We have an equipment dealer who supplies agronomists and small survey firms. They want a six-rotor drone with a stabilised camera gimbal, for mapping fields and building sites. The users work alone out of an estate car, on stubble and rough grass, in dry weather. Plan on 100 a year. The dealer wants to sell it at about €7,000 without the camera, so I'd like parts and labour near €3,000.

It carries their mirrorless camera: 0.46 kg with its lens, 120 mm wide, 66 mm high over the viewfinder, lens 65 mm across, 1/4-20 tripod thread. The camera has to look anywhere from the horizon to straight down, and stay level while the drone banks 20 degrees either way. Pointing straight down on the ground, the lens needs 80 mm of air under it. Rotor vibration mustn't smear the pictures. The pilot also wants a live view forward. The dealer's field chargers are for 22.2 V packs and sized for an average draw of 800 W, and a flight should last 0.28 hours, just under 17 minutes. Keep take-off mass under 7.5 kg with everything aboard.

Ready to fly, it can be 1.4 m across the rotor tips and 650 mm high. In the car it gets 1.4 m by 550 mm of floor, and one person has to pack it without tools. Allow for a level landing at twice its weight. The compass has to read true despite the motor currents. We need a way to stop the rotors in flight that doesn't rely on the autopilot, and they mustn't start while someone is handling it. The dealer does the repairs, so a damaged arm should be changed on the bench without soldering.

## Design

**What the brief comes down to**

I budget 6.5 kg, which is 64 N, so each rotor hovers at 10.6 N. The load cases are:
- full thrust of 29 N at a motor
- a level landing at 2 g, 128 N shared by two skids
- a 20 N push by hand at a motor against the fold's stops
- a stalled gimbal servo.

**Lifting 6.5 kg on 800 W**

1. *Rotors.* The propellers are 394 mm across on an 850 mm motor circle. That leaves 31 mm between discs and gives 2 × (425 + 197) = 1,244 mm over the tips. Filling the 1.4 m limit would allow 446 mm propellers and cut induced power by about 12%. It would also need 477 mm arms, which bend about 60% more, so I stay smaller.
2. *Motors.* I buy 320 rpm/V outrunners and drive the propellers directly. Hover takes about 0.27 N m at 3,700 rpm, against 0.35 rated. Six shafts take 6 × 0.27 × 387 = 627 W, or about 785 W from the packs at 80% efficiency. Full thrust is 6 × 29 = 174 N, 2.7 times the weight.
3. *Energy.* Two 6 Ah packs in parallel hold 22.2 × 12 = 266 Wh. A flight of 0.28 h at 800 W uses 224 Wh, or 84%.

**Getting it into the car**

4. *Fold.* Unfolded, it is about 1,130 mm the short way. Folding all six arms down would put hinges in the two that carry the legs. Instead the side arms stay fixed and four arms swing 60° in plane, until they lie parallel to them. With the blades turned along the arms it packs to 1,244 × 456 mm, the skids setting the width.
5. *Hinge.* Each pivot block is 33.9 mm high between plates 34 mm apart. Its tail and its land bear on the plates, so the pin isn't bent by thrust: 29 N × 317 mm = 9.2 N m becomes about 190 N over their 49 mm span. A knurled knob keys into a 6 mm hole at either end of an arc slot. Four turns free it, and it stays in the block. A 20 N push at the motor puts 189 N on the open stop's post, at most 76 MPa, or 133 N on the folded tube's 1 mm wall. Pressing at one point, that may crack the wall, so it has to be tested; if it cracks, the tube needs a bonded liner there.

**Plates and tubes at this price**

6. *Material.* Carbon tube is stiffer, but the cost aim decides for phenolic laminate. It also doesn't screen the aerials. The arms are 25 × 23 mm tube, and full thrust gives 29 × 313 / 435 mm³ = 21 MPa at the side arm's block. They do bend, by about 8 mm at 7 GPa.

**Holding the camera still**

7. *Axes.* The drone can yaw itself, so the gimbal only rolls and pitches. Brushless gimbal motors are smoother, but they cost more and need close balance on both axes. I use two standard servos.
8. *Roll.* I allow for 0.96 kg up to 141 mm below the axis, so 25° of roll needs up to 0.96 × 9.81 × 0.141 × sin 25° = 0.56 N m. A direct servo gives 0.67 steady, which is thin. A horn and pushrod gear it down 1.86 to 1 at level, for 1.24 N m, and further toward both ends. At the worse end a stalled servo puts 186 N in the rod, 11.5 mm in front of the bracket's middle plane. That bends the bracket's 11 × 2 mm arm to about 290 MPa, so the front bracket is 7075 and the rear one laminate.
9. *Pitch.* The camera sits near its axis. Even 20 mm off it needs only 0.09 N m, so this servo drives the cradle directly. The sensor's lead passes through the hollow pivot on the other side and only twists.
10. *Vibration.* Twelve rubber balls carry the gimbal. Three headed pins catch it if they tear.

**Packs, ground and compass**

11. *Packs.* A pack is 50 mm high and the hub 34, so packs inside would make every post and block taller. They hang on rails below, with their middle 41.5 mm behind centre, which offsets most of the gimbal's weight in front.
12. *Legs.* One leg under each side arm shares that arm's screws. The landing bends the leg to 64 N × 63 mm / 435 mm³ = 9 MPa. The 16 × 14 mm skid sees 32 N × 182 mm / 166 mm³ = 35 MPa, against roughly 80 for the tube.
13. *Compass.* It stands with the satellite receiver on an aluminium mast, 121 mm above the hub.

**Wiring, stopping and repair**

14. A distributor in the hub gives each arm a 30 A fuse, a power plug and a throttle plug. A rotor peaks at 22 A. Each pack has an 80 A fuse for its 66 A share of the peak. The leads pass each pivot on the inside of the fold, so folding slackens them.
15. The throttle signals run through a separate radio terminator with its own cell. An arming button, wired to the autopilot, inhibits them on the ground, but a fault in the autopilot could still start the rotors. So the terminator keeps the signals cut, even when switched off, until the pilot releases them by its own radio from clear of the rotors. After landing he cuts them again before he comes near. A dead cell would drop the drone, so the terminator checks its cell before releasing; a flight takes 0.2 W × 0.28 h = 0.06 Wh of the cell's 1.04.

**Making 100 a year**

- Plates, frames, lid and cradle base: routed laminate. Tabs have relief holes at their roots so that the shoulders seat.
- Arms, legs, skids and rails: sawn laminate tube. The arms are then slotted and drilled on the mill, the legs and skids drilled in jigs.
- Blocks, motor mounts, leg brackets and clamps: milled 6061. One pivot block turns over to serve both hands.
- Propeller hubs: milled 7075, with pin holes held to 0.025 mm so that any bridge fits any hub.
- Round posts, pins, knobs, mast socket and puck seat: turned.
- Blades, 600 of each hand: moulded glass-filled nylon. The tees share that material, and their seats are drafted for the cores.
- Cover: printed PETG, since 100 a year doesn't repay a large mould.
- Bought: motors, controllers, servos, bearings, radios, autopilot, packs and the small fixed camera for the pilot's forward view.

**Assembly and service**

1. Fit nuts, distributor, posts and plug panels to the lower plate, then close the hub and bolt on the battery leads.
2. Build each arm complete, slide it in, fasten it and plug it in.
3. Add legs, rails and battery cage.
4. Build the gimbal from the cradle outward and hang it on its dampers.
5. Fit tray, cover, lid and mast, then propellers, camera and packs.

To change a folding arm, take off the lid, lift the tray, pull two plugs, and remove the pivot pin and knob. A side arm is held by eight screws instead, four of which also hold its leg bracket.

**Check against the brief**

- Payload of 0.46 kg: met, with 2.7 times the weight in thrust. The 120 mm body fits between cheeks 153 mm apart.
- Mass under 7.5 kg: not shown yet. Bought parts come to 3.7 kg; add up the rest from the model before release, and weigh the first one.
- Draw of 800 W and flight of 0.28 h: calculated, to be tested. Electronics and servos come on top of the 785 W, so hardly any margin is left; above 800 W it needs larger propellers.
- Supply of 22.2 V: met.
- Horizon to straight down: met, from 35° up to 125° down.
- Bank of 20°: met, 25° each way.
- Lens 80 mm off the ground: met with the zoom drawn in, 95 mm level and 92 at the worst roll. If it runs out by over 12 mm, the legs must be longer.
- Sharp pictures: not met yet, since only flights can show it. The balls are rated for 12 × 300 g = 3.6 kg and carry about 1 kg, so they may be too stiff. If the pictures smear, softer ones must replace them before the first sale, though they let the camera sway more. They must still hold the catch pins' heads off the upper plate when the drone leans forward. Trials have to find a ball that keeps out the rotors' 62 Hz in hover and leaves the heads some of their 2 mm. The model still has the stiffer balls.
- 1.4 m across and 650 mm high: met, 1,244 and 555.
- Packed floor of 1.4 m × 550 mm, no tools: met, 1,244 × 456.
- Landing at 2 g, level: met by calculation for legs and skids.
- True compass: to be tested with the motors at full current. If it shifts, the mast must be taller.
- Independent stop: provided for by the terminator, but the controllers must stop on a lost signal, which no test has shown. If they run on, another type must replace them.
- Forward view, arm change without soldering: met.
- No start while handled: provided for by the terminator's hold on the throttle signals, and still to be tested. With the propellers off and the autopilot calling for throttle, no motor may turn while the terminator is switched off, or on but not released.
- Cost near €3,000: not costed; quotes and assembly times are needed before release. Laminate, hobby servos, the printed cover and shared pieces serve it.

Trade-offs, and what they leave open:
- The laminate arms are flexible, so the autopilot's tuning must be tested with them.
- A 2 g landing on one skid end alone gives about 140 MPa and breaks the skid. Rough grass can cause that, so either the skids become solid rod, at 58 MPa, with the legs worked out to match, or the dealer must agree to the breakage.
- The windings are open, so this is a dry-weather machine.
- The terminator stops the rotors, but there is no parachute. So the autopilot is set to hold each flight inside a fence round ground clear of people, with a margin as wide as the flight is high, and a building site has to be cleared first. Ask the dealer whether his users can do that; otherwise it needs a parachute.

design.py (build123d, millimetres) builds the pieces and their assembly, and ends with product, the parts list, where each made piece names the folder of its shop programs. Its other words: bodies: what moves as one, the first standing still; joins: how the copies of a body hold; joints: a tree, each at 0 in the pose drawn; stops: copies that meet at the end of a range; loops: pins that close a linkage; cables: drawn only; order: each copy with the way it comes from, and how far; show: about six seconds of the product at work; yearly: how many are made in a year; spec: the ratings, loads, sizes and flows of such a product; drives: what moves each axis; tools: tool points with their payload; balances: it walks, flies, swims or balances; tolerances: datums, sizes and fits that matter, by piece. Part 1 of 4:

FILE: design.py
"""Survey hexacopter with a two-axis servo gimbal. The nose points to -y; arm 1 points to +x, and the arms count anticlockwise."""

import math

from build123d import *


LAMINATE, FILLED_NYLON = "phenolic laminate", "PA6-GF30"
ALUMINIUM, HARD_ALUMINIUM, ACETAL, STAINLESS, PRINTED = "aluminium 6061-T6", "aluminium 7075-T6", "acetal (POM)", "stainless steel 303", "PETG"

# Metric coarse threads: pitch, and the clearance hole
PITCH = {2: 0.4, 2.5: 0.45, 3: 0.5, 4: 0.7}
CLEAR = {2: 2.2, 2.5: 2.7, 3: 3.2, 4: 4.2}
LEAD_IN = 0.3
BOND = 0.1  # on the diameter of a bonded seat
SLIDE = 0.04  # off a pin that turns or slides in its hole
DOWEL_D, DOWEL_L, DOWEL_SUNK = 3, 6, 0.3  # clock each block and mount on its tube

# Hub
ARMS, ARM_STEP = 6, 60
FIXED, FOLDING, NOSE = (0, 3), (1, 2, 4, 5), (4, 5)
ARM_Z, PLATE_T, HUB_GAP = 401, 2, 34
FLOOR_Z = ARM_Z - HUB_GAP / 2  # top of the lower plate
LOWER_Z, UPPER_Z = FLOOR_Z - PLATE_T, FLOOR_Z + HUB_GAP
DECK_Z = UPPER_Z + PLATE_T
HUB_LOBE = [(100, -34), (116, -21), (116, 21), (100, 34)]
POST_D, POST_THREAD = 6, (3, 8)
PRESS_NUT_HOLE, PRESS_NUT_SHANK = 4.2, 0.9
PANEL_Y, PANEL_T, PANEL_W, PANEL_SCREW_X = 96, 8, 46, 18.5
SOCKET_THREAD, XT90, XT90_X = 16, (10.5, 21), 7  # M16 x 1 gimbal socket; XT90 battery sockets
XT90_EAR, XT90_FLANGE = 13.8, 2
BOARD_D, BOARD_T, BOARD_LIFT, BOARD_SCREWS = 98, 1.6, 5, (74, 43)  # distributor
# Each arm plugs into an XT30 and a throttle socket, set off toward its fold side, behind a fuse of its own
ARM_SOCKET_R, ARM_SOCKET_Y, THROTTLE_Y, ARM_FUSE_R = 35, 7.5, -3, 42.5
XT30, XT30_PIN, XT30_SOCKET_H, XT30_PLUG_H, XT30_ENTRY = (5.2, 10.2), 2.5, 9, 8, 6
TERMINAL_W, TERMINAL_Y, TERMINAL_H, LUG_THICK, LUG_BARREL, LUG_REACH = 11.5, (20.5, 7), (6, 14), 1, 6, 13  # minus, plus; for the packs' leads
PIN_HOLE, TERMINAL_PINS, FUSE_PINS, FEED_PINS = 1.8, 4.435, (3.4, 9.92), 3.96  # the makers' patterns of these parts
FEED_HOLE = 1.6  # for the 18 AWG wires to the gimbal
SERVICE_D, TRAY_SCREW_R, TRAY_Z = 101, 55.5, DECK_Z + PLATE_T  # the distributor lifts out through the upper plate, under a tray
TRAY = [(63, 34), (44, 53), (13, 53), (6, 61)]
CABLE_WAYS, SIDE_WAY, END_WAY, EDGING = (32, 41), (44, 12), (32, 12), 1  # slots in the tray, with rubber edging
POWER_PLUG, THROTTLE_PLUG, FEED_PLUG, GIMBAL_PAD_X = (21, 9), (-21, 9), (0, -41), 2.4  # on the distributor

# Arms, measured from the hub's centre and the tube's axis
MOTOR_R, TUBE_D, TUBE_WALL = 425, 25, 1
TUBE_END, FIXED_START = 395, 60
WIRE_SLOT_R, WIRE_SLOT = 341, (18, 13)  # under the tube
ARM_BLOCK_R, ARM_BLOCK_T, ARM_BLOCK_W, ARM_BLOCK_SCREW_Y = (68, 106), 12, 41, 16.5
PIVOT_R, PIVOT_D, PIVOT_HEAD, FOLD = 66, 6, (8, 1.2), 60
# The pivot block, measured from the pivot, along the arm and toward the side that it folds to
PIVOT_W, PIVOT_H, PIVOT_TAIL, PIVOT_WALL, PIVOT_LAND, PIVOT_RELIEF = 29, HUB_GAP - 0.1, 7, (10, 12), (30, 42), 2.4
PIVOT_DOWEL, WIRE_WAY, GROMMET_Y, GROMMET_HOLE = sum(PIVOT_LAND) / 2, 16, 4.5, 10
FOLDING_START = PIVOT_R + PIVOT_WALL[1]
OPEN_STOP, FOLD_STOP = 38, 54  # posts that the open block and the folded tube come against
LOCK_AT, LOCK_LUG, LOCK_SLOT, LOCK_HOLE, LOCK_TURNS = (36, 17.5), 4.5, 4.4, 6, 4
KNOB_D, KNOB_H, KNOB_SPIGOT, KNOB_THREAD, KNOB_RELIEF, KNOB_WASHER_T = 16, 7, 2.2, (4, 11), (3, 2), 0.5

# Motor mounts, measured from the motor's axis and the tube's axis
MOUNT_BACK, MOUNT_FRONT, MOUNT_HALF, MOUNT_BOSS_R = -73, -26, 15, 3.4
MOUNT_SCREWS = [(x, y) for x in (-69.5, -34) for y in (-15.2, 15.2)]
CAP_SHOULDER, CLAMP_GAP, MOUNT_DOWEL = 8, 0.6, -50
PLATFORM = [(-25.5, 15), (-21, 22.5), (19, 22.5), (23, 18), (27, 9)]
PLATFORM_T, PLATFORM_HOLE, PLATFORM_SLOT = 4, 33, (42, 14)
PLATFORM_SCREWS = (36, 38)
RIB_Y, RIB_T, RIB_TOP, RIB_BOTTOM = 4.7, 3.4, -8, -11
PHASE_WAYS, PHASE_HOLE = [(-9.5, -10), (-17.5, 0), (-9.5, 10)], 4

# Motors (41 x 14 stator, 24 slots, 22 magnets), measured from the base
MOTOR_D, MOTOR_H, MOTOR_PCD, MOTOR_SHAFT = 46.4, 33, 25, 4  # the usual seat: four M3 on a 25 circle
STATOR_D, STACK_Z, STACK_H, SLOTS, POLES = 41, 11, 14, 24, 22
MOTOR_BEARING, MOTOR_BEARING_Z = (4, 9, 4), (1.5, 21)

# Propellers
PROP_R, BLADE_PIN_R, PROP_SCREW_Y = 197, 24, 6
LENS_R, LENS_OFFSET, EYE_R = 47.6, 34, 6
HUB_LOWER_T, HUB_UPPER_T, HUB_BAR, HUB_RIM = 3.5, 2.5, 10, 2.6
ROOT_T, ROOT_R, BLADE_WASHER_T, PIN_D = 4, 6.5, 0.5, 4
PILOT_BORE, BLADE_BORE = MOTOR_SHAFT + 0.03, PIN_D + 0.2
PIN_SEAT, PIN_BOSS_D, PIN_THREAD = 2, 8, 3.3  # a blade pin's shoulder is piloted in the hub, over a boss for its thread
PIN_POSITION, PIN_THREAD_POSITION = 0.025, 0.04  # zones of the pins' holes, so that any bridge fits any hub
BLADE_GAP = ROOT_T + 3 * BLADE_WASHER_T  # two PTFE washers and a wave washer
# At even steps from the root to the tip: leading edge y and z, trailing edge y and z, thickness, thickness of the edges
BLADE_ROWS = [
    (6, 0, -6, 0, 3.6, 2.8),
    (8.5, 1.5, -12, -4.5, 3.4, 1.5),
    (11, 2.7, -19.5, -10, 3.2, 1),
    (12, 3, -22, -11.5, 3, 0.9),
    (12, 2.5, -20.5, -9.8, 2.8, 0.9),
    (11.5, 2, -18.5, -8, 2.6, 0.9),
    (11, 1.4, -16.5, -6.7, 2.4, 0.9),
    (10, 0.8, -14.5, -5.6, 2.2, 0.9),
    (9.2, 0.2, -12.6, -4.8, 2, 0.9),
    (8.4, -0.4, -10.8, -4.3, 1.8, 0.9),
    (7.5, -1, -9.1, -4, 1.6, 0.9),
    (6.5, -1.6, -7.5, -3.8, 1.4, 0.9),
]
BLADE_START, BLADE_NOSE = 8, 0.4
BLADE_STEP = (PROP_R - BLADE_PIN_R - BLADE_START) / (len(BLADE_ROWS) - 1)
BLADE_CHORD = (0, 0.08, 0.2, 0.35, 0.55, 0.78, 1)
ROTOR_POSE = (86, 28, 23, 98, 142, 12)
BLADE_POSE = ((-1, 1), (13, -13), (3, -3), (-8, 9), (6, -8), (8, -7))

# Cover
COVER_FLATS, COVER_H, COVER_WALL, LID_T = 160, 37, 2, 1.5
LID_Z = DECK_Z + COVER_H
LID_SCREW_R, LUG_R, LUG_T, LUG_ANGLES = 74, 93, 4, (67.5, 112.5, 247.5, 292.5)
POD_X, POD_W, POD_H = 89, 66, 23
SMA_Y, SMA_Z, SMA_D = -23, 10, 6.35  # SMA bulkhead sockets, 1/4-36
BUTTON_X, BUTTON_Z = -15, 9
REAR_SMA_X, SWITCH_X, SWITCH_Z = 22, -12, 25  # in the rear wall
HATCH_AT, HATCH_W, HATCH_SCREWS = (-34, -48), 28, 22
LOOP_X, LAMPS, LAMP_HOLE = 5.5, [(60, 5), (60, -11)], 5
VENTS, VENT_D = [(-63, 23), (-63, 0), (-63, -18), (65, -20)], 3  # for the barometer

# Mast, on arm 1
MAST_R, MAST_FOOT_T, MAST_FOOT_TOP, MAST_D, MAST_SPIGOT = 123, 12, 27, 4, 8
MAST_SOCKET_H, MAST_SEATING, PUCK_Z, PUCK_D, PUCK_H, SEAT_H = 20, 16, 541, 66, 14, 8
MAST_FLAT, MAST_FLAT_L = 3.4, 6  # the set screw bears on it, and keeps the compass's heading

# Landing gear, measured along the leg from the skid's axis
SKID_X, SKID_D, SKID_L, SKID_CAP_D, SKID_CAP_L, SKID_CAP_END, LEG_LEAN = 171, 16, 446, 26, 42, 5, 13
SKID_Z, SKID_CAP_BORE = SKID_CAP_D / 2, SKID_D - 0.6
TEE_TOP, TEE_D, TEE_BARREL_D, TEE_L, TEE_BOLT, TEE_BEAD, TEE_DRAFT = 36, 30, 21, 50, 25, (31.6, 3), 0.6
TEE_BOSS_D, TEE_BOSS_L, TEE_BLEND = 9.5, 24, 1.5  # seats for the bolt through the skid
NUT_FLATS, NUT_HEIGHT = 5.5, 2.4  # its M3 nut lies sunk in the boss
LEG_PLUG_D, LEG_PLUG_L = TUBE_D - 2 * TUBE_WALL - 2 * BOND, 10
LEG_START, LEG_END = 11, 328
SLEEVE_START, SLEEVE_END, SLEEVE_D, SLEEVE_BOLT = 282, 370, 29, 305
SLEEVE_CHAMFERS, SLEEVE_RELIEF = (1, 3), 16
TONGUE_START, TONGUE_T, LEG_BOLTS = 338, 18, (349, 363)
BRACKET_CHEEK, BRACKET_BASE, BRACKET_ROOF, LEG_WASHER_T = 4, 7, 3, 0.8
BRACKET_SIDE = [(62, 0), (114, 0), (114, -13), (97, -35), (86, -35), (72, -12), (62, -BRACKET_BASE)]

# Payload rails, 12 mm at 60 centres, and what hangs on them
RAIL_X, RAIL_Z, RAIL_D, RAIL_FRONT, RAIL_BACK = 30, 368, 12, -78, 86
HANGER_Y, HANGER_T, HANGER_BORE, HANGER_SCREW = (-28, 80), 6, 15, 14.5
RAIL_CLAMP_L, RAIL_CLAMP_DROP, RAIL_CLAMP_SCREW, RAIL_SLIT = 20, 10, (11, 5), 1.2
SLUNG_Z = RAIL_Z - RAIL_CLAMP_DROP - PLATE_T  # underside of the plates under the clamps
RING_LIP, RING_BORE, GIMBAL_CLAMP_Y = 1.5, RAIL_D - 0.5, -62
# The battery cage's clamps butt against the hangers' rings, so that the rails can't slide.
BATTERY_CLAMP_Y = [y + s * (HANGER_T / 2 + RING_LIP + RAIL_CLAMP_L / 2) for y, s in zip(HANGER_Y, (1, -1))]

# Batteries
PACK, PACK_X, PACK_Z = (44, 155, 50), 49, 304
FRAME_Y, FRAME_HALF, FRAME_BOTTOM, FRAME_ARCH = (-47, 88), 75, 296, 319
CAGE_FRONT, CAGE_BACK = FRAME_Y[0] + PLATE_T / 2, FRAME_Y[1] - PLATE_T / 2  # inner faces of the frames
STOP_LIP, BUMPER = 2, (46, 50, 10)  # a pack seats on foam, behind a window that it can't pass
PACK_FRONT = CAGE_FRONT + BUMPER[2]
PACK_PLAY, REAR_FRAME_HALF, REAR_FRAME_TOP = (5, 4.5), 82, 364  # the way in has room for a swollen pack
DECK_W, DECK_TAB, FLOOR_W, FLOOR_TAB, FLOOR_TAB_X, KEEL_Z, KEEL_TAB = 47, 30, 50, 12, 12, 322, 16
TIE_D, TIE_THREAD, TOP_TIE = 5, (2.5, 8), (12, 350)
STRAP_Y, STRAP_W, STRAP_T, STRAP_NOTCH, TAIL_STRAP_Z, TAIL_SLOT_X = 21, 18, 1, 2, 321, 28.5
FUSE = (41, 12, 8)  # in each pack's plus lead, on its plug

# Gimbal, measured from the roll axis: across, and up
ROLL_Z, GIMBAL_Y, PITCH_DROP = 290, -96, 141
ROLL_RANGE, PITCH_RANGE = (-25, 25), (-35, 125)  # roll ends 6 degrees short of the dead centres of horn and pushrod
YOKE_GAP, BRACKET_GAP = 21, 32
YOKE_SWING = 19  # the room that the yoke's head turns in
YOKE_FRONT, BRACKET_FRONT = GIMBAL_Y - YOKE_GAP / 2, GIMBAL_Y - BRACKET_GAP / 2  # inner faces of the front plates
# Dampers: a row on each side and a pair behind, centred over the camera; three pins catch the gimbal if they tear
BALL_ROW_X, BALL_ROW_Y, BALL_PAIR, BALL_GAP, BALL_HOLE, BALL_EDGE = 34.5, range(-140, -79, 15), (14, -60), 12, 7, 7.5
CATCHES, CATCH_D, CATCH_HEAD, CATCH_LIFT, CATCH_HOLE, SWAY = [(-19, -96), (19, -96), (0, -62)], 6, (16, 1.5), 2, 12, 4
DAMPED_Z, DAMPER_WING = SLUNG_Z - BALL_GAP - PLATE_T, 51

HEAD_SCREWS, HEAD_TOP_SCREWS = [(x, v) for x in (-17, 17) for v in (20, 31)], (-100, -86)
ROLL_BEARING, FLANGE_D, FLANGE_T = (6, 12, 4), 13.6, 0.8  # MF126 flanged ball bearing
ROLL_SHOULDER, ROLL_BARREL, ROLL_BORE, BEARING_SEAT = 8, 14, 4, ROLL_BEARING[1] + 0.02
ANCHOR, ANCHOR_POST_D = (-48.5, 2), 7
# Corners: across, up, radius
ROLL_BRACKET = [(21, 36, 4), (-21, 36, 4), (-21, 12, 8), (0, -22, 7), (21, 12, 8)]
ANCHOR_ARM = [(-21, 36, 4), (-56, 2, 4.5), (-48, -5.5, 4.5), (-27, 12, 7), (-14, 1, 2), (0, 10, 1), (0, 36, 1)]
YOKE_IN, YOKE_OUT = 88.5, 100  # the edges of its legs
YOKE = [
    (9, 14, 10), (-15, 14, 10), (-21, -17, 12), (-87, -17, 10), (-87, -43, 6), (-YOKE_OUT, -47, 8), (-YOKE_OUT, -154, 5), (-YOKE_IN, -154, 5),
    (-YOKE_IN, -62.5, 8), (YOKE_IN, -62.5, 8), (YOKE_IN, -109, 2), (85, -110, 1), (85, -152, 2), (98, -167, 4.5), (105, -152, 3), (124, -152, 2),
    (124, -109, 2), (102.5, -109, 2), (102.5, -98, 4), (YOKE_OUT, -94, 4), (YOKE_OUT, -46, 8), (23, -41, 7),
]
YOKE_POSTS = [(-70, -22.5), (-38.5, -22.5), (-13, -22.5), (0, -21), (9.5, -22.5), (-1, -53), (46, -51), (92.5, -54), (-92, -56), (-94, -93)]
YOKE_POST_D, YOKE_POST_THREAD, LAMP_PORT, TEST_PORT = 5, (2.5, 7), 3.1, 5
LEG_TIE_V, TIE_BAND, TIE_HEAD = -73, (2.5, 1), (4.5, 3.6, 4.6)  # a cable tie keeps the pitch servo's lead inside the leg
FEED_D, FEED_CORE, FEED_POST, FEED_Y, FEED_LOOP = 4.5, 1.5, 4, 3, 5  # the feed is tied under a post, and its cores loop slack to their pads
COMMAND_CORE, COMMAND_PADS = 1, 3.6  # the feed's tilt and shutter cores, and the distance between their pads
WASHER_POST, YOKE_WASHER = 3, (2.7, 6, 0.5)  # the screw under the roll axis has a washer

GIMBAL_BOARD_AT, GIMBAL_BOARD, GIMBAL_BOARD_SCREWS, GIMBAL_LAMP = (-2, -38), (42, 22), [(-11, -43), (9, -43)], (-19, -43)
GIMBAL_BOARD_CORNER, GIMBAL_TEST = 2, (2, -43)
GIMBAL_PLUGS = {"feed": (15, -32.6), "commands": (11.6, -32.6), "pitch": (14.5, -42.8), "roll": (-18, -33.4), "sensor": (-1, -45)}
BLOCK_X, BLOCK_T, BLOCK_SCREW, FLANGE_SEAT = -94, 11, 8.5, 1

# Standard servos with a 25-tooth spline, measured from the output and the underside of the ears
SERVO_L, SERVO_W, SERVO_AXIS, SERVO_UP, SERVO_DOWN = 40.4, 20, 10.1, 10, 26.7
SERVO_EARS, SERVO_EAR_T, SERVO_HOLES = 54.5, 2.5, (49.5, 10)
SERVO_MID = SERVO_AXIS - SERVO_L / 2
SPLINE_D, SPLINE_TOP, HORN_TOP, HORN_T, HORN_HOLES = 5.9, 15.4, 18.5, 3.5, (15, 25)
HORN_SCREW_HOLE, HORN_SEAT = 6, 1.9
ROLL_SERVO, HORN_RISE, PITCH_SERVO_X = (-41.5, -41.5), 10, 94
SERVO_POST_T, SERVO_POST_SCREW = 8, 3.7
SERVO_EAR_HOLE, EYELET_FLANGE = 4.4, (7, 0.5)  # brass eyelets centre the ears on their screws
HORN_TIP = (ROLL_SERVO[0] - HORN_HOLES[1] * math.cos(math.radians(HORN_RISE)), ROLL_SERVO[1] + HORN_HOLES[1] * math.sin(math.radians(HORN_RISE)))
HORN_Y = YOKE_FRONT + SERVO_EAR_T - HORN_TOP
ANCHOR_POST_L = BRACKET_FRONT - PLATE_T - HORN_Y
ROD_D, ROD_KINK, ROD_BEND_R, ROD_EYE_T, ROD_EYE_L, ROD_THREAD = 2.5, -8, 6, 3.8, 9, 4
ROD_SPAN = math.dist(ANCHOR, HORN_TIP)
ROD_UPPER = 29  # from the anchor to the kink
ROD_LOWER = math.sqrt(ROD_SPAN**2 - (ROD_UPPER * math.sin(math.radians(ROD_KINK))) ** 2) - ROD_UPPER * math.cos(math.radians(ROD_KINK))

# Cradle and camera, measured from the middle of the pitch axis
PITCH_Z = ROLL_Z - PITCH_DROP
CHEEK_T, CHEEK_DROP, CHEEK_HALF, CHEEK_NECK, CHEEK_SCREW = 6, 31, 21, 7.5, 14
IDLE_CHEEK_X, HORN_POCKET = -87, 3
DRIVEN_CHEEK_X = PITCH_SERVO_X - HORN_TOP + HORN_POCKET - CHEEK_T
PITCH_PIN_D, PITCH_COLLAR = 5, 1.7
PITCH_BORE, CHEEK_GROOVE = 3, (6, 1)  # the sensor's lead passes through the pin, and its cores lie in a groove down the idle cheek
SENSOR_LEAD, SENSOR_CORE, SENSOR_BEND = 2.5, 0.7, 2.5  # the sheath, a core, and the radius of the cores' bends
BASE_T, SHOE, TRIPOD, TRIPOD_D = 3, (56, 20, 6), (-2, -4), 6.35  # 1/4-20 UNC tripod thread
CAMERA_Z, TRIPOD_HOLE = SHOE[2] - CHEEK_DROP, TRIPOD_D + 0.25
CAMERA_LEFT, CAMERA_W, CAMERA_H, CAMERA_D, CAMERA_LENS_D, CAMERA_LENS_Z = -78, 120, 62, 28, 64.7, 30  # from the tripod socket

# Piloting camera
PILOT_Y, PILOT_Z, PILOT_BODY, PILOT_SCREWS, PILOT_SHEET, PILOT_WIDTH = -112, 355, (42, 6, 44), (35, 36), 2, 46

UP, DOWN = (Align.CENTER, Align.CENTER, Align.MIN), (Align.CENTER, Align.CENTER, Align.MAX)
X, Y, Z = Vector(1, 0, 0), Vector(0, 1, 0), Vector(0, 0, 1)


def facing(point, way):
    """A place at point whose z runs along way."""
    return Plane(origin=point, z_dir=way).location


def polar(radius, angle):
    return radius * math.cos(math.radians(angle)), radius * math.sin(math.radians(angle))


def turned(point, angle):
    return tuple(Vector(point).rotate(Axis.Z, angle))[:2]


def grid(width, depth):
    return [(x * width / 2, y * depth / 2) for x in (-1, 1) for y in (-1, 1)]


def both_sides(half):
    """An outline from its half at +y."""
    return [(x, -y, *rest) for x, y, *rest in half] + half[::-1]


def outline(corners, radius=0):
    """A polygon with rounded corners; a third number gives a corner a radius of its own."""
    with BuildSketch() as sketch:
        with BuildLine():
            Polyline(*[c[:2] for c in corners], close=True)
        make_face()
        for x, y, *own in corners:
            if r := (own[0] if own else radius):
                fillet(sketch.vertices().sort_by_distance((x, y, 0))[0], r)
    face = sketch.face()
    return face if face.normal_at().Z > 0 else -face


def bore(diameter, depth):
    """A flat-bottomed hole, down from the current places."""
    Cylinder(diameter / 2, depth, align=DOWN, mode=Mode.SUBTRACT)


def tapped(size, depth):
    """A blind thread, with the tap drill four pitches deeper."""
    bore(size, depth)
    bore(size - PITCH[size], depth + 4 * PITCH[size])


def lead_in(diameter, size=LEAD_IN):
    """A chamfer at the mouth of a bore."""
    Cone(diameter / 2 - size, diameter / 2 + size, 2 * size, align=DOWN, mode=Mode.SUBTRACT)


def holes(places, diameter):
    with Locations(*places):
        Circle(diameter / 2, mode=Mode.SUBTRACT)


def spun(profile):
    """The solid that a profile of (radius, z) corners gives about z."""
    with BuildPart() as part:
        with BuildSketch(Plane.XZ):
            add(outline(profile))
        revolve(axis=Axis.Z)
    return part.part


def solid_of(profile):
    """The same for a profile that is closed along the axis."""
    return spun([(0, profile[0][1]), *profile, (0, profile[-1][1])])


def tube(diameter, length, start=0):
    with BuildPart() as part:
        with BuildSketch(Plane.XY.offset(start)):
            Circle(diameter / 2)
            Circle(diameter / 2 - TUBE_WALL, mode=Mode.SUBTRACT)
        extrude(amount=length)
    return part.part


# ---------------------------------------------------------------- hub

def fold_side(k):
    """+1 where a folding arm swings anticlockwise toward its side arm."""
    return 1 if k % 3 == 2 else -1


def on_arm(k, at):
    """A place on the hub, given along arm k and toward its fold side."""
    return turned((at[0], fold_side(k) * at[1]), k * ARM_STEP)


def from_pivot(k, at, fold=0):
    """The same from the arm's pivot, with the arm folded so far."""
    x, y = turned(at, fold)
    return on_arm(k, (PIVOT_R + x, y))


PIVOTS = [polar(PIVOT_R, k * ARM_STEP) for k in FOLDING]
POSTS = [from_pivot(k, (OPEN_STOP, -(PIVOT_W + POST_D) / 2)) for k in FOLDING] + [from_pivot(k, (FOLD_STOP, (TUBE_D + POST_D) / 2), FOLD) for k in FOLDING]
ARM_BLOCK_SCREWS = [turned((r, y), k * ARM_STEP) for k in FIXED for r in ARM_BLOCK_R for y in (-ARM_BLOCK_SCREW_Y, ARM_BLOCK_SCREW_Y)]
LOCKS = [from_pivot(k, LOCK_AT) for k in FOLDING]
ARM_SOCKETS = [on_arm(k, (ARM_SOCKET_R, ARM_SOCKET_Y)) for k in range(ARMS)]
TERMINALS = [[(s * XT90_X, y) for s in (-1, 1)] for y in TERMINAL_Y]
TRAY_SCREWS = [polar(TRAY_SCREW_R, a) for a in range(0, 360, 90)]
PANEL_SCREWS = grid(2 * PANEL_SCREW_X, 2 * PANEL_Y)
HUB_SCREWS = POSTS + PANEL_SCREWS + ARM_BLOCK_SCREWS
HANGERS = [(x, y) for x in (-RAIL_X, RAIL_X) for y in HANGER_Y]
HANGER_SCREWS = [(x + d, y) for x, y in HANGERS for d in (-HANGER_SCREW, HANGER_SCREW)]
LUGS = [polar(LUG_R, a) for a in LUG_ANGLES]


def hub_outline():
    with BuildSketch() as sketch:
        add(outline([turned(p, k * ARM_STEP) for k in range(ARMS) for p in HUB_LOBE], 5))
        holes(HUB_SCREWS, CLEAR[3])
        holes(PIVOTS, PIVOT_D)
    return sketch.sketch


def make_lower_plate():
    with BuildPart() as plate:
        with BuildSketch():
            add(hub_outline())
            holes(HANGER_SCREWS + grid(*BOARD_SCREWS), PRESS_NUT_HOLE)
            for k in FOLDING:  # a lock knob's thread runs in the slot; its spigot fits only the holes at the ends
                way = [from_pivot(k, LOCK_AT, fold) for fold in (0, FOLD / 2, FOLD)]
                SlotArc(Edge.make_three_point_arc(*way), LOCK_SLOT, mode=Mode.SUBTRACT)
                holes(way[::2], LOCK_HOLE)
            with PolarLocations(69, 2, start_angle=90):
                SlotOverall(24, 16, mode=Mode.SUBTRACT)  # cable and cooling windows
            Circle(14, mode=Mode.SUBTRACT)
        extrude(amount=PLATE_T)
    return plate.part


def make_upper_plate():
    with BuildPart() as plate:
        with BuildSketch():
            add(hub_outline())
            holes(LUGS + TRAY_SCREWS, PRESS_NUT_HOLE)
            Circle(SERVICE_D / 2, mode=Mode.SUBTRACT)
        extrude(amount=PLATE_T)
    return plate.part


def make_avionics_tray():
    """Lifts out through the open lid, with the autopilot and the radios on it."""
    with BuildPart() as tray:
        with BuildSketch():
            add(outline(both_sides([(-x, y) for x, y in TRAY] + TRAY[::-1]), 3))
            holes(TRAY_SCREWS, CLEAR[3])
            with GridLocations(2 * CABLE_WAYS[0], 0, 2, 1):
                SlotOverall(*SIDE_WAY, rotation=90, mode=Mode.SUBTRACT)
            with GridLocations(0, 2 * CABLE_WAYS[1], 1, 2):
                SlotOverall(*END_WAY, mode=Mode.SUBTRACT)
        extrude(amount=PLATE_T)
    return tray.part


def post(diameter, length, size, depth):
    with BuildPart() as part:
        Cylinder(diameter / 2, length, align=UP)
        chamfer(part.edges().filter_by(GeomType.CIRCLE), LEAD_IN)
        with Locations(facing((0, 0, length), Z), facing((0, 0, 0), -Z)):
            tapped(size, depth)
    return part.part


def make_hub_post():
    return post(POST_D, HUB_GAP, *POST_THREAD)


def panel(window, threads=()):
    with BuildPart() as part:
        Box(PANEL_W, PANEL_T, HUB_GAP)
        with BuildSketch(Plane.XZ):
            add(window)
        extrude(amount=PANEL_T, both=True, mode=Mode.SUBTRACT)
        for x, z in threads:
            with Locations(facing((x, PANEL_T / 2, z), Y)):
                bore(2.5, PANEL_T)
        with Locations(*[facing((x, 0, s * HUB_GAP / 2), s * Z) for x in (-PANEL_SCREW_X, PANEL_SCREW_X) for s in (-1, 1)]):
            tapped(3, 8)
    return part.part


def make_nose_panel():
    with BuildSketch() as window:
        Circle(SOCKET_THREAD / 2)
    return panel(window.sketch)


def make_tail_panel():
    with BuildSketch() as window:
        with GridLocations(2 * XT90_X, 0, 2, 1):
            RectangleRounded(XT90[0] + 0.2, XT90[1] + 0.2, 2.2)
    return panel(window.sketch, grid(2 * XT90_X, 2 * XT90_EAR))


def make_distributor():
    with BuildPart() as board:
        with BuildSketch():
            Circle(BOARD_D / 2)
            holes(grid(*BOARD_SCREWS), CLEAR[3])
            for k in range(ARMS):
                holes([on_arm(k, (ARM_SOCKET_R, ARM_SOCKET_Y + s * XT30_PIN)) for s in (-1, 1)], PIN_HOLE)
                holes([on_arm(k, (ARM_FUSE_R + x, y)) for x, y in grid(*FUSE_PINS)], PIN_HOLE)
            with Locations(*sum(TERMINALS, [])):
                with GridLocations(TERMINAL_PINS, TERMINAL_PINS, 3, 3):
                    Circle(PIN_HOLE / 2, mode=Mode.SUBTRACT)
            holes([(FEED_PLUG[0] + s * FEED_PINS / 2, FEED_PLUG[1]) for s in (-1, 1)], PIN_HOLE)
        extrude(amount=BOARD_T)
    return board.part


# ---------------------------------------------------------------- arms

def arm_tube(start, dowels):
    """Its slot and its dowel holes all lie on the underside."""
    with BuildPart() as part:
        with Locations(facing((start, 0, 0), X)):
            add(tube(TUBE_D, TUBE_END - start))
        with BuildSketch():
            with Locations((WIRE_SLOT_R, 0)):
                SlotOverall(*WIRE_SLOT)
            with Locations(*[(r, 0) for r in (*dowels, MOTOR_R + MOUNT_DOWEL)]):
                Circle(DOWEL_D / 2)
        extrude(amount=-TUBE_D, mode=Mode.SUBTRACT)
    return part.part


def make_fixed_arm():
    return arm_tube(FIXED_START, ARM_BLOCK_R)


def make_folding_arm():
    return arm_tube(FOLDING_START, [PIVOT_R + PIVOT_DOWEL])


def make_arm_block():
    """Bonded and dowelled on a side arm; it slides in between the plates."""
    with BuildPart() as block:
        with BuildSketch(Plane.YZ):
            RectangleRounded(ARM_BLOCK_W, HUB_GAP, 0.5)
            Circle((TUBE_D + BOND) / 2, mode=Mode.SUBTRACT)
        extrude(amount=ARM_BLOCK_T / 2, both=True)
        with Locations(facing((ARM_BLOCK_T / 2, 0, 0), X)):
            lead_in(TUBE_D + BOND, 0.6)
        with Locations(*[facing((0, y, s * HUB_GAP / 2), s * Z) for y in (-ARM_BLOCK_SCREW_Y, ARM_BLOCK_SCREW_Y) for s in (-1, 1)]):
            tapped(3, 8)
        bore(DOWEL_D, HUB_GAP)
    return block.part


def make_pivot_block():
    """Its tail and its land fill the hub's height, so that the plates take the arm's moment. It is turned over for the other hand."""
    half, lug, (land, end) = PIVOT_W / 2, LOCK_AT[1] + LOCK_LUG, PIVOT_LAND
    wall, seat = PIVOT_WALL
    faces = [facing((0, 0, s * PIVOT_H / 2), s * Z) for s in (-1, 1)]
    with BuildPart() as block:
        with BuildSketch():
            add(outline([
                (-PIVOT_TAIL, -PIVOT_TAIL, 6), (wall, -half, 3), (end, -half, 0), (end, lug, 4), (land + 1, lug, 4), (land - 10, half, 6), (wall, half, 3), (-PIVOT_TAIL, PIVOT_TAIL, 6),
            ]))
        extrude(amount=PIVOT_H / 2, both=True)
        with Locations(*[(seat, 0, s * PIVOT_H / 2) for s in (-1, 1)]):
            Box(land - seat, 3 * lug, 2 * PIVOT_RELIEF, align=(Align.MIN, Align.CENTER, Align.CENTER), mode=Mode.SUBTRACT)  # passes the nuts in the plates
        with Locations((wall, 0, 0)):
            Box(wall + PIVOT_TAIL, PIVOT_W, WIRE_WAY, align=(Align.MAX, Align.CENTER, Align.CENTER), mode=Mode.SUBTRACT)
        with Locations(facing((end, 0, 0), X)):
            bore(TUBE_D + BOND, end - seat)
            lead_in(TUBE_D + BOND, 0.6)
        with Locations(facing((seat, GROMMET_Y, 0), X)):
            bore(GROMMET_HOLE, seat - wall)
        Hole(PIVOT_D / 2)
        with Locations((PIVOT_DOWEL, 0, 0)):
            Hole(DOWEL_D / 2)
        with Locations(*faces):
            lead_in(PIVOT_D)
        with Locations(*[facing((*LOCK_AT, s * PIVOT_H / 2), s * Z) for s in (-1, 1)]):
            tapped(KNOB_THREAD[0], KNOB_THREAD[1] + 2)
    return block.part


PIVOT_PIN_R, PIVOT_PIN_L = (PIVOT_D - SLIDE) / 2, HUB_GAP + 2 * PLATE_T
PIVOT_PIN = [(PIVOT_PIN_R - LEAD_IN, 0), (PIVOT_PIN_R, LEAD_IN), (PIVOT_PIN_R, PIVOT_PIN_L), (PIVOT_HEAD[0] / 2, PIVOT_PIN_L), (PIVOT_HEAD[0] / 2, PIVOT_PIN_L + PIVOT_HEAD[1])]


def make_pivot_pin():
    """It bears in both plates, and a screw from below ties them."""
    with BuildPart() as pin:
        add(solid_of(PIVOT_PIN))
        with Locations(facing((0, 0, 0), -Z)):
            tapped(*POST_THREAD)
    return pin.part


KNOB_TIP, KNOB_R = KNOB_SPIGOT + KNOB_THREAD[1], (LOCK_HOLE - SLIDE) / 2
KNOB = [
    (KNOB_D / 2 - 0.5, -KNOB_H), (KNOB_D / 2, 0.5 - KNOB_H), (KNOB_D / 2, -0.5), (KNOB_D / 2 - 0.5, 0), (KNOB_R, 0), (KNOB_R, KNOB_SPIGOT - LEAD_IN), (KNOB_R - LEAD_IN, KNOB_SPIGOT),
    (KNOB_THREAD[0] / 2, KNOB_SPIGOT), (KNOB_THREAD[0] / 2, KNOB_TIP - 0.5), (KNOB_THREAD[0] / 2 - 0.5, KNOB_TIP),
]


def make_lock_knob():
    """Knurled. Its spigot keys the arm to the lower plate, open or folded, and its head clamps the two; loosened, it stays in the block."""
    with BuildPart() as knob:
        add(solid_of(KNOB))
        add(ring(KNOB_RELIEF[0], LOCK_HOLE, KNOB_RELIEF[1], KNOB_SPIGOT), mode=Mode.SUBTRACT)
    return knob.part


def saddle_outline():
    """The plan that mount and cap share: a block with a boss at each screw."""
    with BuildSketch() as sketch:
        with Locations((MOUNT_BACK, 0)):
            Rectangle(MOUNT_FRONT - MOUNT_BACK, 2 * MOUNT_HALF, align=(Align.MIN, Align.CENTER))
        for x, y in MOUNT_SCREWS:
            s, r = math.copysign(1, y), MOUNT_BOSS_R
            rear = [(MOUNT_BACK, s * 10), (MOUNT_BACK, y + s * r, 2)] if x - r < MOUNT_BACK + 1 else [(x - 2 * r - 1, s * MOUNT_HALF), (x - r + 1, y + s * r)]
            add(outline([*rear, (x + r - 1, y + s * r), (x + 2 * r + 1, s * MOUNT_HALF), (x, s * 10)]))
    return sketch.sketch


def make_motor_mount():
    with BuildPart() as mount:
        with BuildSketch():
            add(saddle_outline())
        extrude(amount=-MOUNT_HALF)
        with BuildSketch():
            add(outline(both_sides([(MOUNT_FRONT - 4, 17.5, 0), (-24, 17.5, 2.6), *PLATFORM[1:]]), 3))  # a round inside corner
        extrude(amount=-PLATFORM_T)
        with BuildSketch():
            inner, outer, nose = RIB_Y - RIB_T / 2, RIB_Y + RIB_T / 2, PLATFORM[-1][0]
            add(outline(both_sides([(MOUNT_FRONT - 1, 12), (MOUNT_FRONT, 12), (MOUNT_FRONT, outer, 2.6), (nose, outer), (nose, inner), (MOUNT_FRONT, inner, 2.6)])))
        extrude(amount=RIB_BOTTOM)
        with BuildSketch():
            Circle(PLATFORM_HOLE / 2)
            RectangleRounded(PLATFORM_SLOT[0], PLATFORM_SLOT[1] + 6, 3.2)
        extrude(amount=RIB_TOP, mode=Mode.SUBTRACT)
        with Locations(facing((MOUNT_BACK, 0, 0), -X)):
            bore(TUBE_D, TUBE_END - MOTOR_R - MOUNT_BACK)
        with Locations(*MOUNT_SCREWS):
            tapped(2.5, 8)
        with GridLocations(*PLATFORM_SCREWS, 2, 2):
            Hole(2.5 / 2)
        with Locations((MOUNT_DOWEL, 0, 0)):
            Hole(DOWEL_D / 2)
    return mount.part


def make_mount_cap():
    with BuildPart() as cap:
        with BuildSketch(Plane.XY.offset(CLAMP_GAP)):
            add(saddle_outline())
        extrude(amount=CAP_SHOULDER - CLAMP_GAP)
        with BuildSketch(Plane.YZ.offset(MOUNT_BACK)):
            add(outline([(-MOUNT_HALF, CAP_SHOULDER), (MOUNT_HALF, CAP_SHOULDER), (CAP_SHOULDER, MOUNT_HALF), (-CAP_SHOULDER, MOUNT_HALF)]))
        extrude(amount=MOUNT_FRONT - MOUNT_BACK)
        with Locations(facing((MOUNT_BACK, 0, 0), -X)):
            bore(TUBE_D, TUBE_END - MOTOR_R - MOUNT_BACK)
        with Locations(*[(x, y, MOUNT_HALF) for x, y in MOUNT_SCREWS]):
            bore(7.2, MOUNT_HALF - CAP_SHOULDER)
            Hole(CLEAR[2.5] / 2)
        with BuildSketch(Plane.XY.offset(MOUNT_HALF)):
            with Locations(((MOUNT_BACK + MOUNT_FRONT) / 2, 0)):
                with GridLocations(13, 0, 3, 1):
                    RectangleRounded(8, 11, 2.2)  # lightening pockets
        extrude(amount=-1.2, mode=Mode.SUBTRACT)
    return cap.part


MOTOR_SCREWS = [polar(MOTOR_PCD / 2, a) for a in range(0, 360, 90)]


def make_motor_plate():
    with BuildPart() as plate:
        with BuildSketch():
            add(outline(both_sides(PLATFORM), 3))
            holes(MOTOR_SCREWS, CLEAR[3])
            holes(grid(*PLATFORM_SCREWS), CLEAR[2.5])
            holes(PHASE_WAYS, PHASE_HOLE)
            Circle(4.5, mode=Mode.SUBTRACT)
        extrude(amount=PLATE_T)
    return plate.part


# ---------------------------------------------------------------- propellers

def lens(inset=0):
    with BuildSketch() as sketch:
        with Locations((0, LENS_OFFSET)):
            Circle(LENS_R - inset)
        with Locations((0, -LENS_OFFSET)):
            Circle(LENS_R - inset, mode=Mode.INTERSECT)
    return sketch.sketch


def prop_hub_outline():
    with BuildSketch() as windows:
        add(lens(HUB_RIM))
        Rectangle(2 * (BLADE_PIN_R - EYE_R), 2 * LENS_R, mode=Mode.INTERSECT)
        Rectangle(HUB_BAR, 2 * LENS_R, mode=Mode.SUBTRACT)
        fillet(vertices(), 2.2)
    with BuildSketch() as sketch:
        add(lens())
        fillet(vertices().filter_by(lambda v: abs(v.Y) < 0.01), EYE_R)
        add(windows.sketch, mode=Mode.SUBTRACT)
        holes([(0, -PROP_SCREW_Y), (0, PROP_SCREW_Y)], CLEAR[3])
    return sketch.sketch


def make_prop_hub():
    with BuildPart() as hub:
        with BuildSketch():
            add(prop_hub_outline())
        extrude(amount=HUB_LOWER_T)
        with BuildSketch():
            add(prop_hub_outline())
            Rectangle(HUB_BAR, 2 * LENS_R, mode=Mode.INTERSECT)
        extrude(amount=HUB_LOWER_T + BLADE_GAP)
        Hole(PILOT_BORE / 2)  # on the motor's 4 mm pilot
        with Locations(facing((0, 0, 0), -Z)):
            lead_in(PILOT_BORE)
        with GridLocations(2 * BLADE_PIN_R, 0, 2, 1):
            Cylinder(PIN_BOSS_D / 2, PIN_SEAT, align=DOWN)
            Hole(3 / 2)
        with Locations(*[(s * BLADE_PIN_R, 0, HUB_LOWER_T) for s in (-1, 1)]):
            bore(PIN_D, PIN_SEAT)
    return hub.part


def make_prop_bridge():
    with BuildPart() as bridge:
        with BuildSketch():
            add(prop_hub_outline())
            holes([(-BLADE_PIN_R, 0), (BLADE_PIN_R, 0)], PIN_D)
            Circle(MOTOR_SHAFT / 2, mode=Mode.SUBTRACT)
        extrude(amount=HUB_UPPER_T)
    return bridge.part


def blade_line(k, side, hand, reach=0):
    """Points along the upper (side 1), mean (0) or lower (-1) line of a section, from the leading edge back."""
    y0, z0, y1, z1, thick, edge = BLADE_ROWS[k]
    x, camber = BLADE_START + k * BLADE_STEP, 0.04 * (y0 - y1) * (k > 0)
    points = []
    for u in BLADE_CHORD:
        full, u = math.sin(math.pi * u**0.6), u + reach * (2 * u - 1) / (y0 - y1)
        rise = z0 + (z1 - z0) * u + camber * 4 * u * (1 - u) + side * (edge + (thick - edge) * full) / 2
        points.append(Vector(x, hand * (y0 + (y1 - y0) * u), rise))
    return points


def blade_curve(points):
    return Edge.make_spline(points, parameters=list(BLADE_CHORD))


def blade(hand):
    """hand: 1 turns anticlockwise, seen from above."""
    sections = []
    for k in range(len(BLADE_ROWS)):
        upper, lower = blade_line(k, 1, hand), blade_line(k, -1, hand)
        nose = Edge.make_three_point_arc(lower[0], (lower[0] + upper[0]) / 2 + hand * BLADE_NOSE * Y, upper[0])
        edges = [blade_curve(upper), Edge.make_line(upper[-1], lower[-1]), blade_curve(lower), nose]
        sections.append(Face(Wire(edges)))
    with BuildPart() as part:
        loft(sections)
        with BuildSketch():
            Circle(ROOT_R)
            Rectangle(BLADE_START + 0.5, 2 * ROOT_R, align=(Align.MIN, Align.CENTER))
            Circle(BLADE_BORE / 2, mode=Mode.SUBTRACT)
        extrude(amount=ROOT_T / 2, both=True)
    return part.part


def make_anticlockwise_blade():
    return blade(1)


def make_clockwise_blade():
    return blade(-1)


# ---------------------------------------------------------------- cover and mast

LID_SCREWS = [polar(LID_SCREW_R, a) for a in range(0, 360, 45)]
HATCH_HOLES = [(HATCH_AT[0] + x, HATCH_AT[1] + y) for x, y in grid(HATCH_SCREWS, HATCH_SCREWS)]


def octagon(flats):
    with BuildSketch() as sketch:
        RegularPolygon(flats / 2, 8, major_radius=False, rotation=22.5)
        fillet(vertices(), 1.5)
    return sketch.sketch


def make_cover():
    with BuildPart() as cover:
        with BuildSketch():
            Rectangle(2 * POD_X, POD_W)
        extrude(amount=POD_H)
        with BuildSketch():
            Rectangle(2 * (POD_X - COVER_WALL), POD_W - 2 * COVER_WALL)
        extrude(amount=POD_H - COVER_WALL, mode=Mode.SUBTRACT)
        extrude(octagon(COVER_FLATS), amount=COVER_H)
        for angle in LUG_ANGLES:
            with BuildSketch(Plane.XY.rotated((0, 0, angle))):
                with Locations((LUG_R - 3, 0)):
                    RectangleRounded(16, 11, 4)
                holes([(LUG_R, 0)], CLEAR[3] + 0.2)
            extrude(amount=LUG_T)
            with BuildSketch(Plane.XY.rotated((0, 0, angle))):
                with Locations((LUG_R - 7, 0)):
                    Circle(3.5)
            extrude(amount=12)
        extrude(octagon(COVER_FLATS - 2 * COVER_WALL), amount=COVER_H, mode=Mode.SUBTRACT)
        with BuildSketch():
            with PolarLocations(LID_SCREW_R, len(LID_SCREWS)):
                add(outline(both_sides([(-4, 3, 2), (5, 5)])))  # ribs that take the lid's inserts
        extrude(amount=COVER_H)
        with Locations(*[(x, y, COVER_H) for x, y in LID_SCREWS]):
            bore(3.5, 6)
        with Locations(*[facing((s * POD_X, SMA_Y, SMA_Z), s * X) for s in (-1, 1)]):
            bore(SMA_D + 0.25, COVER_WALL)
        with Locations(*[facing((s * COVER_FLATS / 2, SMA_Y, SMA_Z), s * X) for s in (-1, 1)]):
            bore(11, 2 * COVER_WALL)  # the sockets go in from inside
        rear = [(-REAR_SMA_X, SMA_Z), (REAR_SMA_X, SMA_Z), (SWITCH_X, SWITCH_Z)]
        with Locations(facing((BUTTON_X, -COVER_FLATS / 2, BUTTON_Z), -Y), *[facing((x, COVER_FLATS / 2, z), Y) for x, z in rear]):
            bore(SMA_D + 0.25, COVER_WALL)
    return cover.part


def make_lid():
    with BuildPart() as lid:
        with BuildSketch():
            add(octagon(COVER_FLATS))
            holes(LID_SCREWS, CLEAR[2.5])
            holes(HATCH_HOLES, PRESS_NUT_HOLE)
            holes([(-LOOP_X, 0), (LOOP_X, 0), *LAMPS], LAMP_HOLE)
            holes(VENTS, VENT_D)
            with Locations(HATCH_AT):
                RectangleRounded(HATCH_SCREWS - 5, HATCH_SCREWS - 5, 3, mode=Mode.SUBTRACT)  # lets a service lead reach the autopilot
        extrude(amount=LID_T)
    return lid.part


def make_hatch():
    with BuildPart() as hatch:
        with BuildSketch():
            RectangleRounded(HATCH_W, HATCH_W, 3)
            holes(grid(HATCH_SCREWS, HATCH_SCREWS), CLEAR[2.5])
        extrude(amount=LID_T)
    return hatch.part


MAST_PINCH_Z, MAST_EAR, MAST_SET_Z = -17.5, 4.5, MAST_FOOT_TOP - 4


def make_mast_foot():
    """A slit collar on the arm, with a post for the mast."""
    with BuildPart() as foot:
        with BuildSketch(Plane.YZ):
            Circle(TUBE_D / 2 + 2.5)
            Rectangle(14, MAST_FOOT_TOP, align=(Align.CENTER, Align.MIN))
            Rectangle(2 * MAST_EAR + 2, 3.5 - MAST_PINCH_Z, align=(Align.CENTER, Align.MAX))
            fillet(vertices().filter_by(lambda v: abs(math.hypot(v.X, v.Y) - TUBE_D / 2 - 2.5) < 0.01 and abs(v.Y) > 1), 3.2)
            Circle(TUBE_D / 2, mode=Mode.SUBTRACT)
            Rectangle(RAIL_SLIT, TUBE_D, align=(Align.CENTER, Align.MAX), mode=Mode.SUBTRACT)
        extrude(amount=MAST_FOOT_T / 2, both=True)
        with Locations((0, 0, MAST_FOOT_TOP)):
            bore(MAST_SPIGOT, 9)
            lead_in(MAST_SPIGOT)
        with Locations(facing((0, 7, MAST_SET_Z), Y)):
            bore(3, 7)
        with Locations(facing((0, MAST_EAR + 1, MAST_PINCH_Z), Y)):
            bore(3, 2 * MAST_EAR + 2)
            bore(CLEAR[3], MAST_EAR + 1)
    return foot.part


SPIGOT_R, SPIGOT_L = MAST_SPIGOT / 2 - 0.02, 8
MAST_SOCKET = [(SPIGOT_R - LEAD_IN, -SPIGOT_L), (SPIGOT_R, LEAD_IN - SPIGOT_L), (SPIGOT_R, 0), (6, 0), (6, 9), (3.5, MAST_SOCKET_H)]
PUCK_SEAT = [(10, 0), (10, -1.2), (4.5, -1.2), (3, -SEAT_H)]


def make_mast_socket():
    with BuildPart() as socket:
        add(solid_of(MAST_SOCKET))
        with Locations((0, 0, MAST_SOCKET_H)):
            bore(MAST_D + BOND, MAST_SEATING)
        with Locations((0, MAST_FLAT, -SPIGOT_L)):
            Box(MAST_SPIGOT, MAST_SPIGOT, MAST_FLAT_L, align=(Align.CENTER, Align.MIN, Align.MIN), mode=Mode.SUBTRACT)
    return socket.part


MAST_START = ARM_Z + MAST_FOOT_TOP + MAST_SOCKET_H - MAST_SEATING


def make_mast():
    with BuildPart() as rod:
        Cylinder(MAST_D / 2, PUCK_Z - MAST_START, align=UP)
    return rod.part


def make_puck_seat():
    with BuildPart() as seat:
        add(solid_of(PUCK_SEAT))
        Hole((MAST_D + BOND) / 2)
    return seat.part


# ---------------------------------------------------------------- landing gear

def leg_point(along):
    """x and z of a place on the leg at +x."""
    return SKID_X - along * math.sin(math.radians(LEG_LEAN)), SKID_Z + along * math.cos(math.radians(LEG_LEAN))


def make_leg_bracket():
    slot = TONGUE_T + 0.1
    with BuildPart() as bracket:
        with BuildSketch(Plane.XZ):
            add(outline([(*c, 0 if c[1] > -BRACKET_BASE - 1 else 4) for c in BRACKET_SIDE]))
            holes([(x, z - LOWER_Z) for x, z in map(leg_point, LEG_BOLTS)], CLEAR[4])
        extrude(amount=slot / 2 + BRACKET_CHEEK, both=True)
        with Locations((BRACKET_SIDE[0][0], 0, 0)):
            Box(BRACKET_SIDE[1][0] - BRACKET_SIDE[0][0], ARM_BLOCK_W, BRACKET_BASE, align=(Align.MIN, Align.CENTER, Align.MAX))
        with Locations((0, 0, -BRACKET_ROOF)):
            Box(2 * SKID_X, slot, SKID_X, align=DOWN, mode=Mode.SUBTRACT)
        with Locations(*ARM_BLOCK_SCREWS[:4]):
            bore(CLEAR[3], BRACKET_BASE)
    return bracket.part

def make_leg_sleeve():
    r, (mouth, crown) = SLEEVE_D / 2, SLEEVE_CHAMFERS
    with BuildPart() as sleeve:
        add(solid_of([(r - mouth, SLEEVE_START), (r, SLEEVE_START + mouth), (r, SLEEVE_END - crown), (r - crown, SLEEVE_END)]))
        with Locations(facing((0, 0, SLEEVE_START), -Z)):
            bore(TUBE_D + BOND, LEG_END - SLEEVE_START)
            bore(SLEEVE_RELIEF, TONGUE_START - SLEEVE_START)
            lead_in(TUBE_D + BOND)
        with Locations(*[(0, s * (TONGUE_T / 2 + r), TONGUE_START) for s in (-1, 1)]):
            Box(2 * r, 2 * r, SLEEVE_END - TONGUE_START, align=UP, mode=Mode.SUBTRACT)
        with Locations(*[facing((0, 0, z), Y) for z in LEG_BOLTS]):
            Hole(CLEAR[4] / 2)
        with Locations(facing((0, 0, SLEEVE_BOLT), Y)):
            Hole(CLEAR[3] / 2)
    return sleeve.part


def make_leg():
    with BuildPart() as leg:
        add(tube(TUBE_D, LEG_END - LEG_START, LEG_START))
        with Locations(*[facing((0, 0, z), Y) for z in (TEE_BOLT, SLEEVE_BOLT)]):
            Hole(CLEAR[3] / 2)
    return leg.part


def make_leg_plug():
    """Fills the leg where a cross bolt clamps it."""
    with BuildPart() as plug:
        Cylinder(LEG_PLUG_D / 2, LEG_PLUG_L)
        with Locations(facing((0, 0, 0), Y)):
            Hole(CLEAR[3] / 2)
    return plug.part


def tee_body():
    (bead, bead_h), r = TEE_BEAD, TEE_D / 2
    with BuildPart() as body:
        add(spun([(0, 0), (TEE_BARREL_D / 2 - 0.5, 0), (r, LEG_START, 6), (r, TEE_TOP - bead_h), (bead / 2, TEE_TOP - bead_h + 0.8), (bead / 2, TEE_TOP, 0.8), (0, TEE_TOP)]))
        Cylinder(TEE_BARREL_D / 2, TEE_L, rotation=(90, 0, 0))
        fillet(body.edges(Select.NEW), TEE_BLEND)
        Cylinder(TEE_BOSS_D / 2, TEE_BOSS_L, rotation=(0, 90, 0))
        with BuildSketch(Plane.YZ.offset(TEE_BOSS_L / 2 - NUT_HEIGHT)):
            RegularPolygon((NUT_FLATS + BOND) / 2, 6, major_radius=False)
        extrude(amount=NUT_HEIGHT, taper=-1, mode=Mode.SUBTRACT)
    return body.part


def tapered_seat(diameter, depth, beyond=0):
    """What a mould's core leaves for a bonded tube, from the floor up: draft, a lead-in, and so much of the core's shank."""
    r = (diameter + BOND) / 2
    mouth = r + depth * math.tan(math.radians(TEE_DRAFT))
    return solid_of([(r, 0), (mouth, depth - 0.5), (mouth + 0.5, depth), *[(mouth + 0.5, depth + beyond)] * bool(beyond)])


def tee_cores(beyond=0):
    """The leg's core goes on below the tube's shoulder, and hollows the tee on each side of the barrel."""
    with BuildPart() as leg:
        add(solid_of([(TEE_BARREL_D / 2 - 0.2, LEG_START / 2), (TUBE_D / 2 - TUBE_WALL, LEG_START)]))
        Cylinder(TEE_BARREL_D / 2, TEE_L, rotation=(90, 0, 0), mode=Mode.SUBTRACT)
        with Locations((0, 0, LEG_START)):
            add(tapered_seat(TUBE_D, TEE_TOP - LEG_START, beyond))
    return [leg.part, *[facing((0, 0, 0), s * Y) * tapered_seat(SKID_D, TEE_L / 2, beyond) for s in (-1, 1)]]


def make_tee():
    with BuildPart() as tee:
        add(tee_body())
        add(tee_cores(), mode=Mode.SUBTRACT)
        with Locations(facing((0, 0, TEE_BOLT), Y), facing((0, 0, 0), X)):
            Hole(CLEAR[3] / 2)
    return tee.part


def make_skid():
    with BuildPart() as skid:
        add(tube(SKID_D, SKID_L, -SKID_L / 2))
        with Locations(facing((0, 0, 0), X)):
            Hole(CLEAR[3] / 2)
    return skid.part


def skid_cap_body():
    r, start = SKID_CAP_D / 2, SKID_CAP_END - SKID_CAP_L
    grooves = [c for z in (-24, -16, -8) for c in ((r, z - 1.2), (r - 0.7, z), (r, z + 1.2))]
    return spun([(0, start), (r, start, 4), *grooves, (r, SKID_CAP_END, 7), (0, SKID_CAP_END)])


def make_skid_cap():
    with BuildPart() as cap:
        add(skid_cap_body())
        bore(SKID_CAP_BORE, SKID_CAP_L)
    return cap.part


# ---------------------------------------------------------------- rails and battery cage

def make_rail():
    return tube(RAIL_D, RAIL_BACK - RAIL_FRONT)


HANGER_FOOT = 4


def make_rail_hanger():
    top, r = LOWER_Z - RAIL_Z, HANGER_BORE / 2 + 2
    with BuildPart() as hanger:
        with BuildSketch(Plane.XZ):
            Circle(r)
            wing = HANGER_SCREW + 3.5
            add(outline([(r, 0), (r, top - HANGER_FOOT, 2.1), (wing, top - HANGER_FOOT), (wing, top), (-wing, top), (-wing, top - HANGER_FOOT), (-r, top - HANGER_FOOT, 2.1), (-r, 0)]))
            Circle(HANGER_BORE / 2, mode=Mode.SUBTRACT)
        extrude(amount=HANGER_T / 2, both=True)
        with Locations(facing((0, HANGER_T / 2, 0), Y)):
            lead_in(HANGER_BORE, 0.5)
        with GridLocations(2 * HANGER_SCREW, 0, 2, 1):
            Hole(CLEAR[3] / 2)
    return hanger.part


def make_rail_clamp():
    """The screws that hold a plate under it also draw its slit shut."""
    reach = RAIL_CLAMP_SCREW[0] + 3.5
    with BuildPart() as clamp:
        with BuildSketch(Plane.XZ):
            add(outline([(-8, -RAIL_CLAMP_DROP, 3), (reach, -RAIL_CLAMP_DROP), (reach, 6, 1), (5, 8, 6), (-8, 8, 7.5)]))
            Circle(RAIL_D / 2, mode=Mode.SUBTRACT)
            Rectangle(2 * reach, RAIL_SLIT, align=(Align.MIN, Align.CENTER), mode=Mode.SUBTRACT)
        extrude(amount=RAIL_CLAMP_L / 2, both=True)
        with Locations(*[facing((0, s * RAIL_CLAMP_L / 2, 0), s * Y) for s in (-1, 1)]):
            lead_in(RAIL_D)
        with Locations(*[facing((RAIL_CLAMP_SCREW[0], y, -RAIL_CLAMP_DROP), -Z) for y in (-RAIL_CLAMP_SCREW[1], RAIL_CLAMP_SCREW[1])]):
            bore(3, 2 * RAIL_CLAMP_DROP)
            bore(CLEAR[3], RAIL_CLAMP_DROP)
    return clamp.part


def clamp_screws(y, outward):
    """Screw places of the pair of rail clamps at y, whose slits look outward (1) or inward (-1)."""
    return [(s * (RAIL_X + outward * RAIL_CLAMP_SCREW[0]), y + d) for s in (-1, 1) for d in (-RAIL_CLAMP_SCREW[1], RAIL_CLAMP_SCREW[1])]


CAGE_MIDDLE, CAGE_L, FLOOR_UNDER, KEEL_MIDDLE = sum(FRAME_Y) / 2, CAGE_BACK - CAGE_FRONT, PACK_Z - PLATE_T, (KEEL_Z + SLUNG_Z) / 2
FLOOR_TABS = [(s * PACK_X + n * FLOOR_TAB_X, PACK_Z - PLATE_T / 2) for s in (-1, 1) for n in (-1, 1)]
TIES = [(s * x, z) for x, z in (TOP_TIE, (PACK_X, FLOOR_UNDER - TIE_D / 2)) for s in (-1, 1)]
TAB_SLOT_PLAY = PLATE_T + 0.4  # a slot's round ends lie beyond the tab


def tabbed(width, tab, places=(0,)):
    """A plate between the two battery frames, with tabs through each."""
    with BuildSketch() as sketch:
        with Locations((0, CAGE_MIDDLE)):
            Rectangle(width, CAGE_L)
        with Locations(*[(x, CAGE_MIDDLE) for x in places]):
            Rectangle(tab, CAGE_L + 2 * PLATE_T)
        holes([(x + s * (tab / 2 + 1), y) for x in places for s in (-1, 1) for y in (CAGE_FRONT, CAGE_BACK)], 2.2)  # reliefs, so that the shoulders seat
    return sketch.sketch


def make_battery_deck():
    with BuildPart() as deck:
        with BuildSketch():
            add(tabbed(DECK_W, DECK_TAB))
            holes([p for y in BATTERY_CLAMP_Y for p in clamp_screws(y, -1)], CLEAR[3])
            with Locations((0, CAGE_MIDDLE)):
                SlotOverall(104, 18, rotation=90, mode=Mode.SUBTRACT)
        extrude(amount=PLATE_T)
    return deck.part


def make_battery_keel():
    """Stands under the deck, and keeps the cage square."""
    with BuildPart() as keel:
        with BuildSketch():
            add(tabbed(SLUNG_Z - KEEL_Z, KEEL_TAB))
            with Locations((0, CAGE_MIDDLE - 30), (0, CAGE_MIDDLE + 30)):
                SlotOverall(46, 16, rotation=90, mode=Mode.SUBTRACT)
        extrude(amount=PLATE_T / 2, both=True)
    return keel.part


def make_battery_floor():
    with BuildPart() as floor:
        with BuildSketch():
            add(tabbed(FLOOR_W, FLOOR_TAB, (-FLOOR_TAB_X, FLOOR_TAB_X)))
            with Locations((0, STRAP_Y - 36), (0, STRAP_Y + 36)):
                RectangleRounded(26, 40, 6, mode=Mode.SUBTRACT)
            with Locations((-FLOOR_W / 2, STRAP_Y), (FLOOR_W / 2, STRAP_Y)):
                RectangleRounded(2 * STRAP_NOTCH, STRAP_W + 3, 1.1, mode=Mode.SUBTRACT)  # keep the strap in its place
        extrude(amount=PLATE_T)
    return floor.part
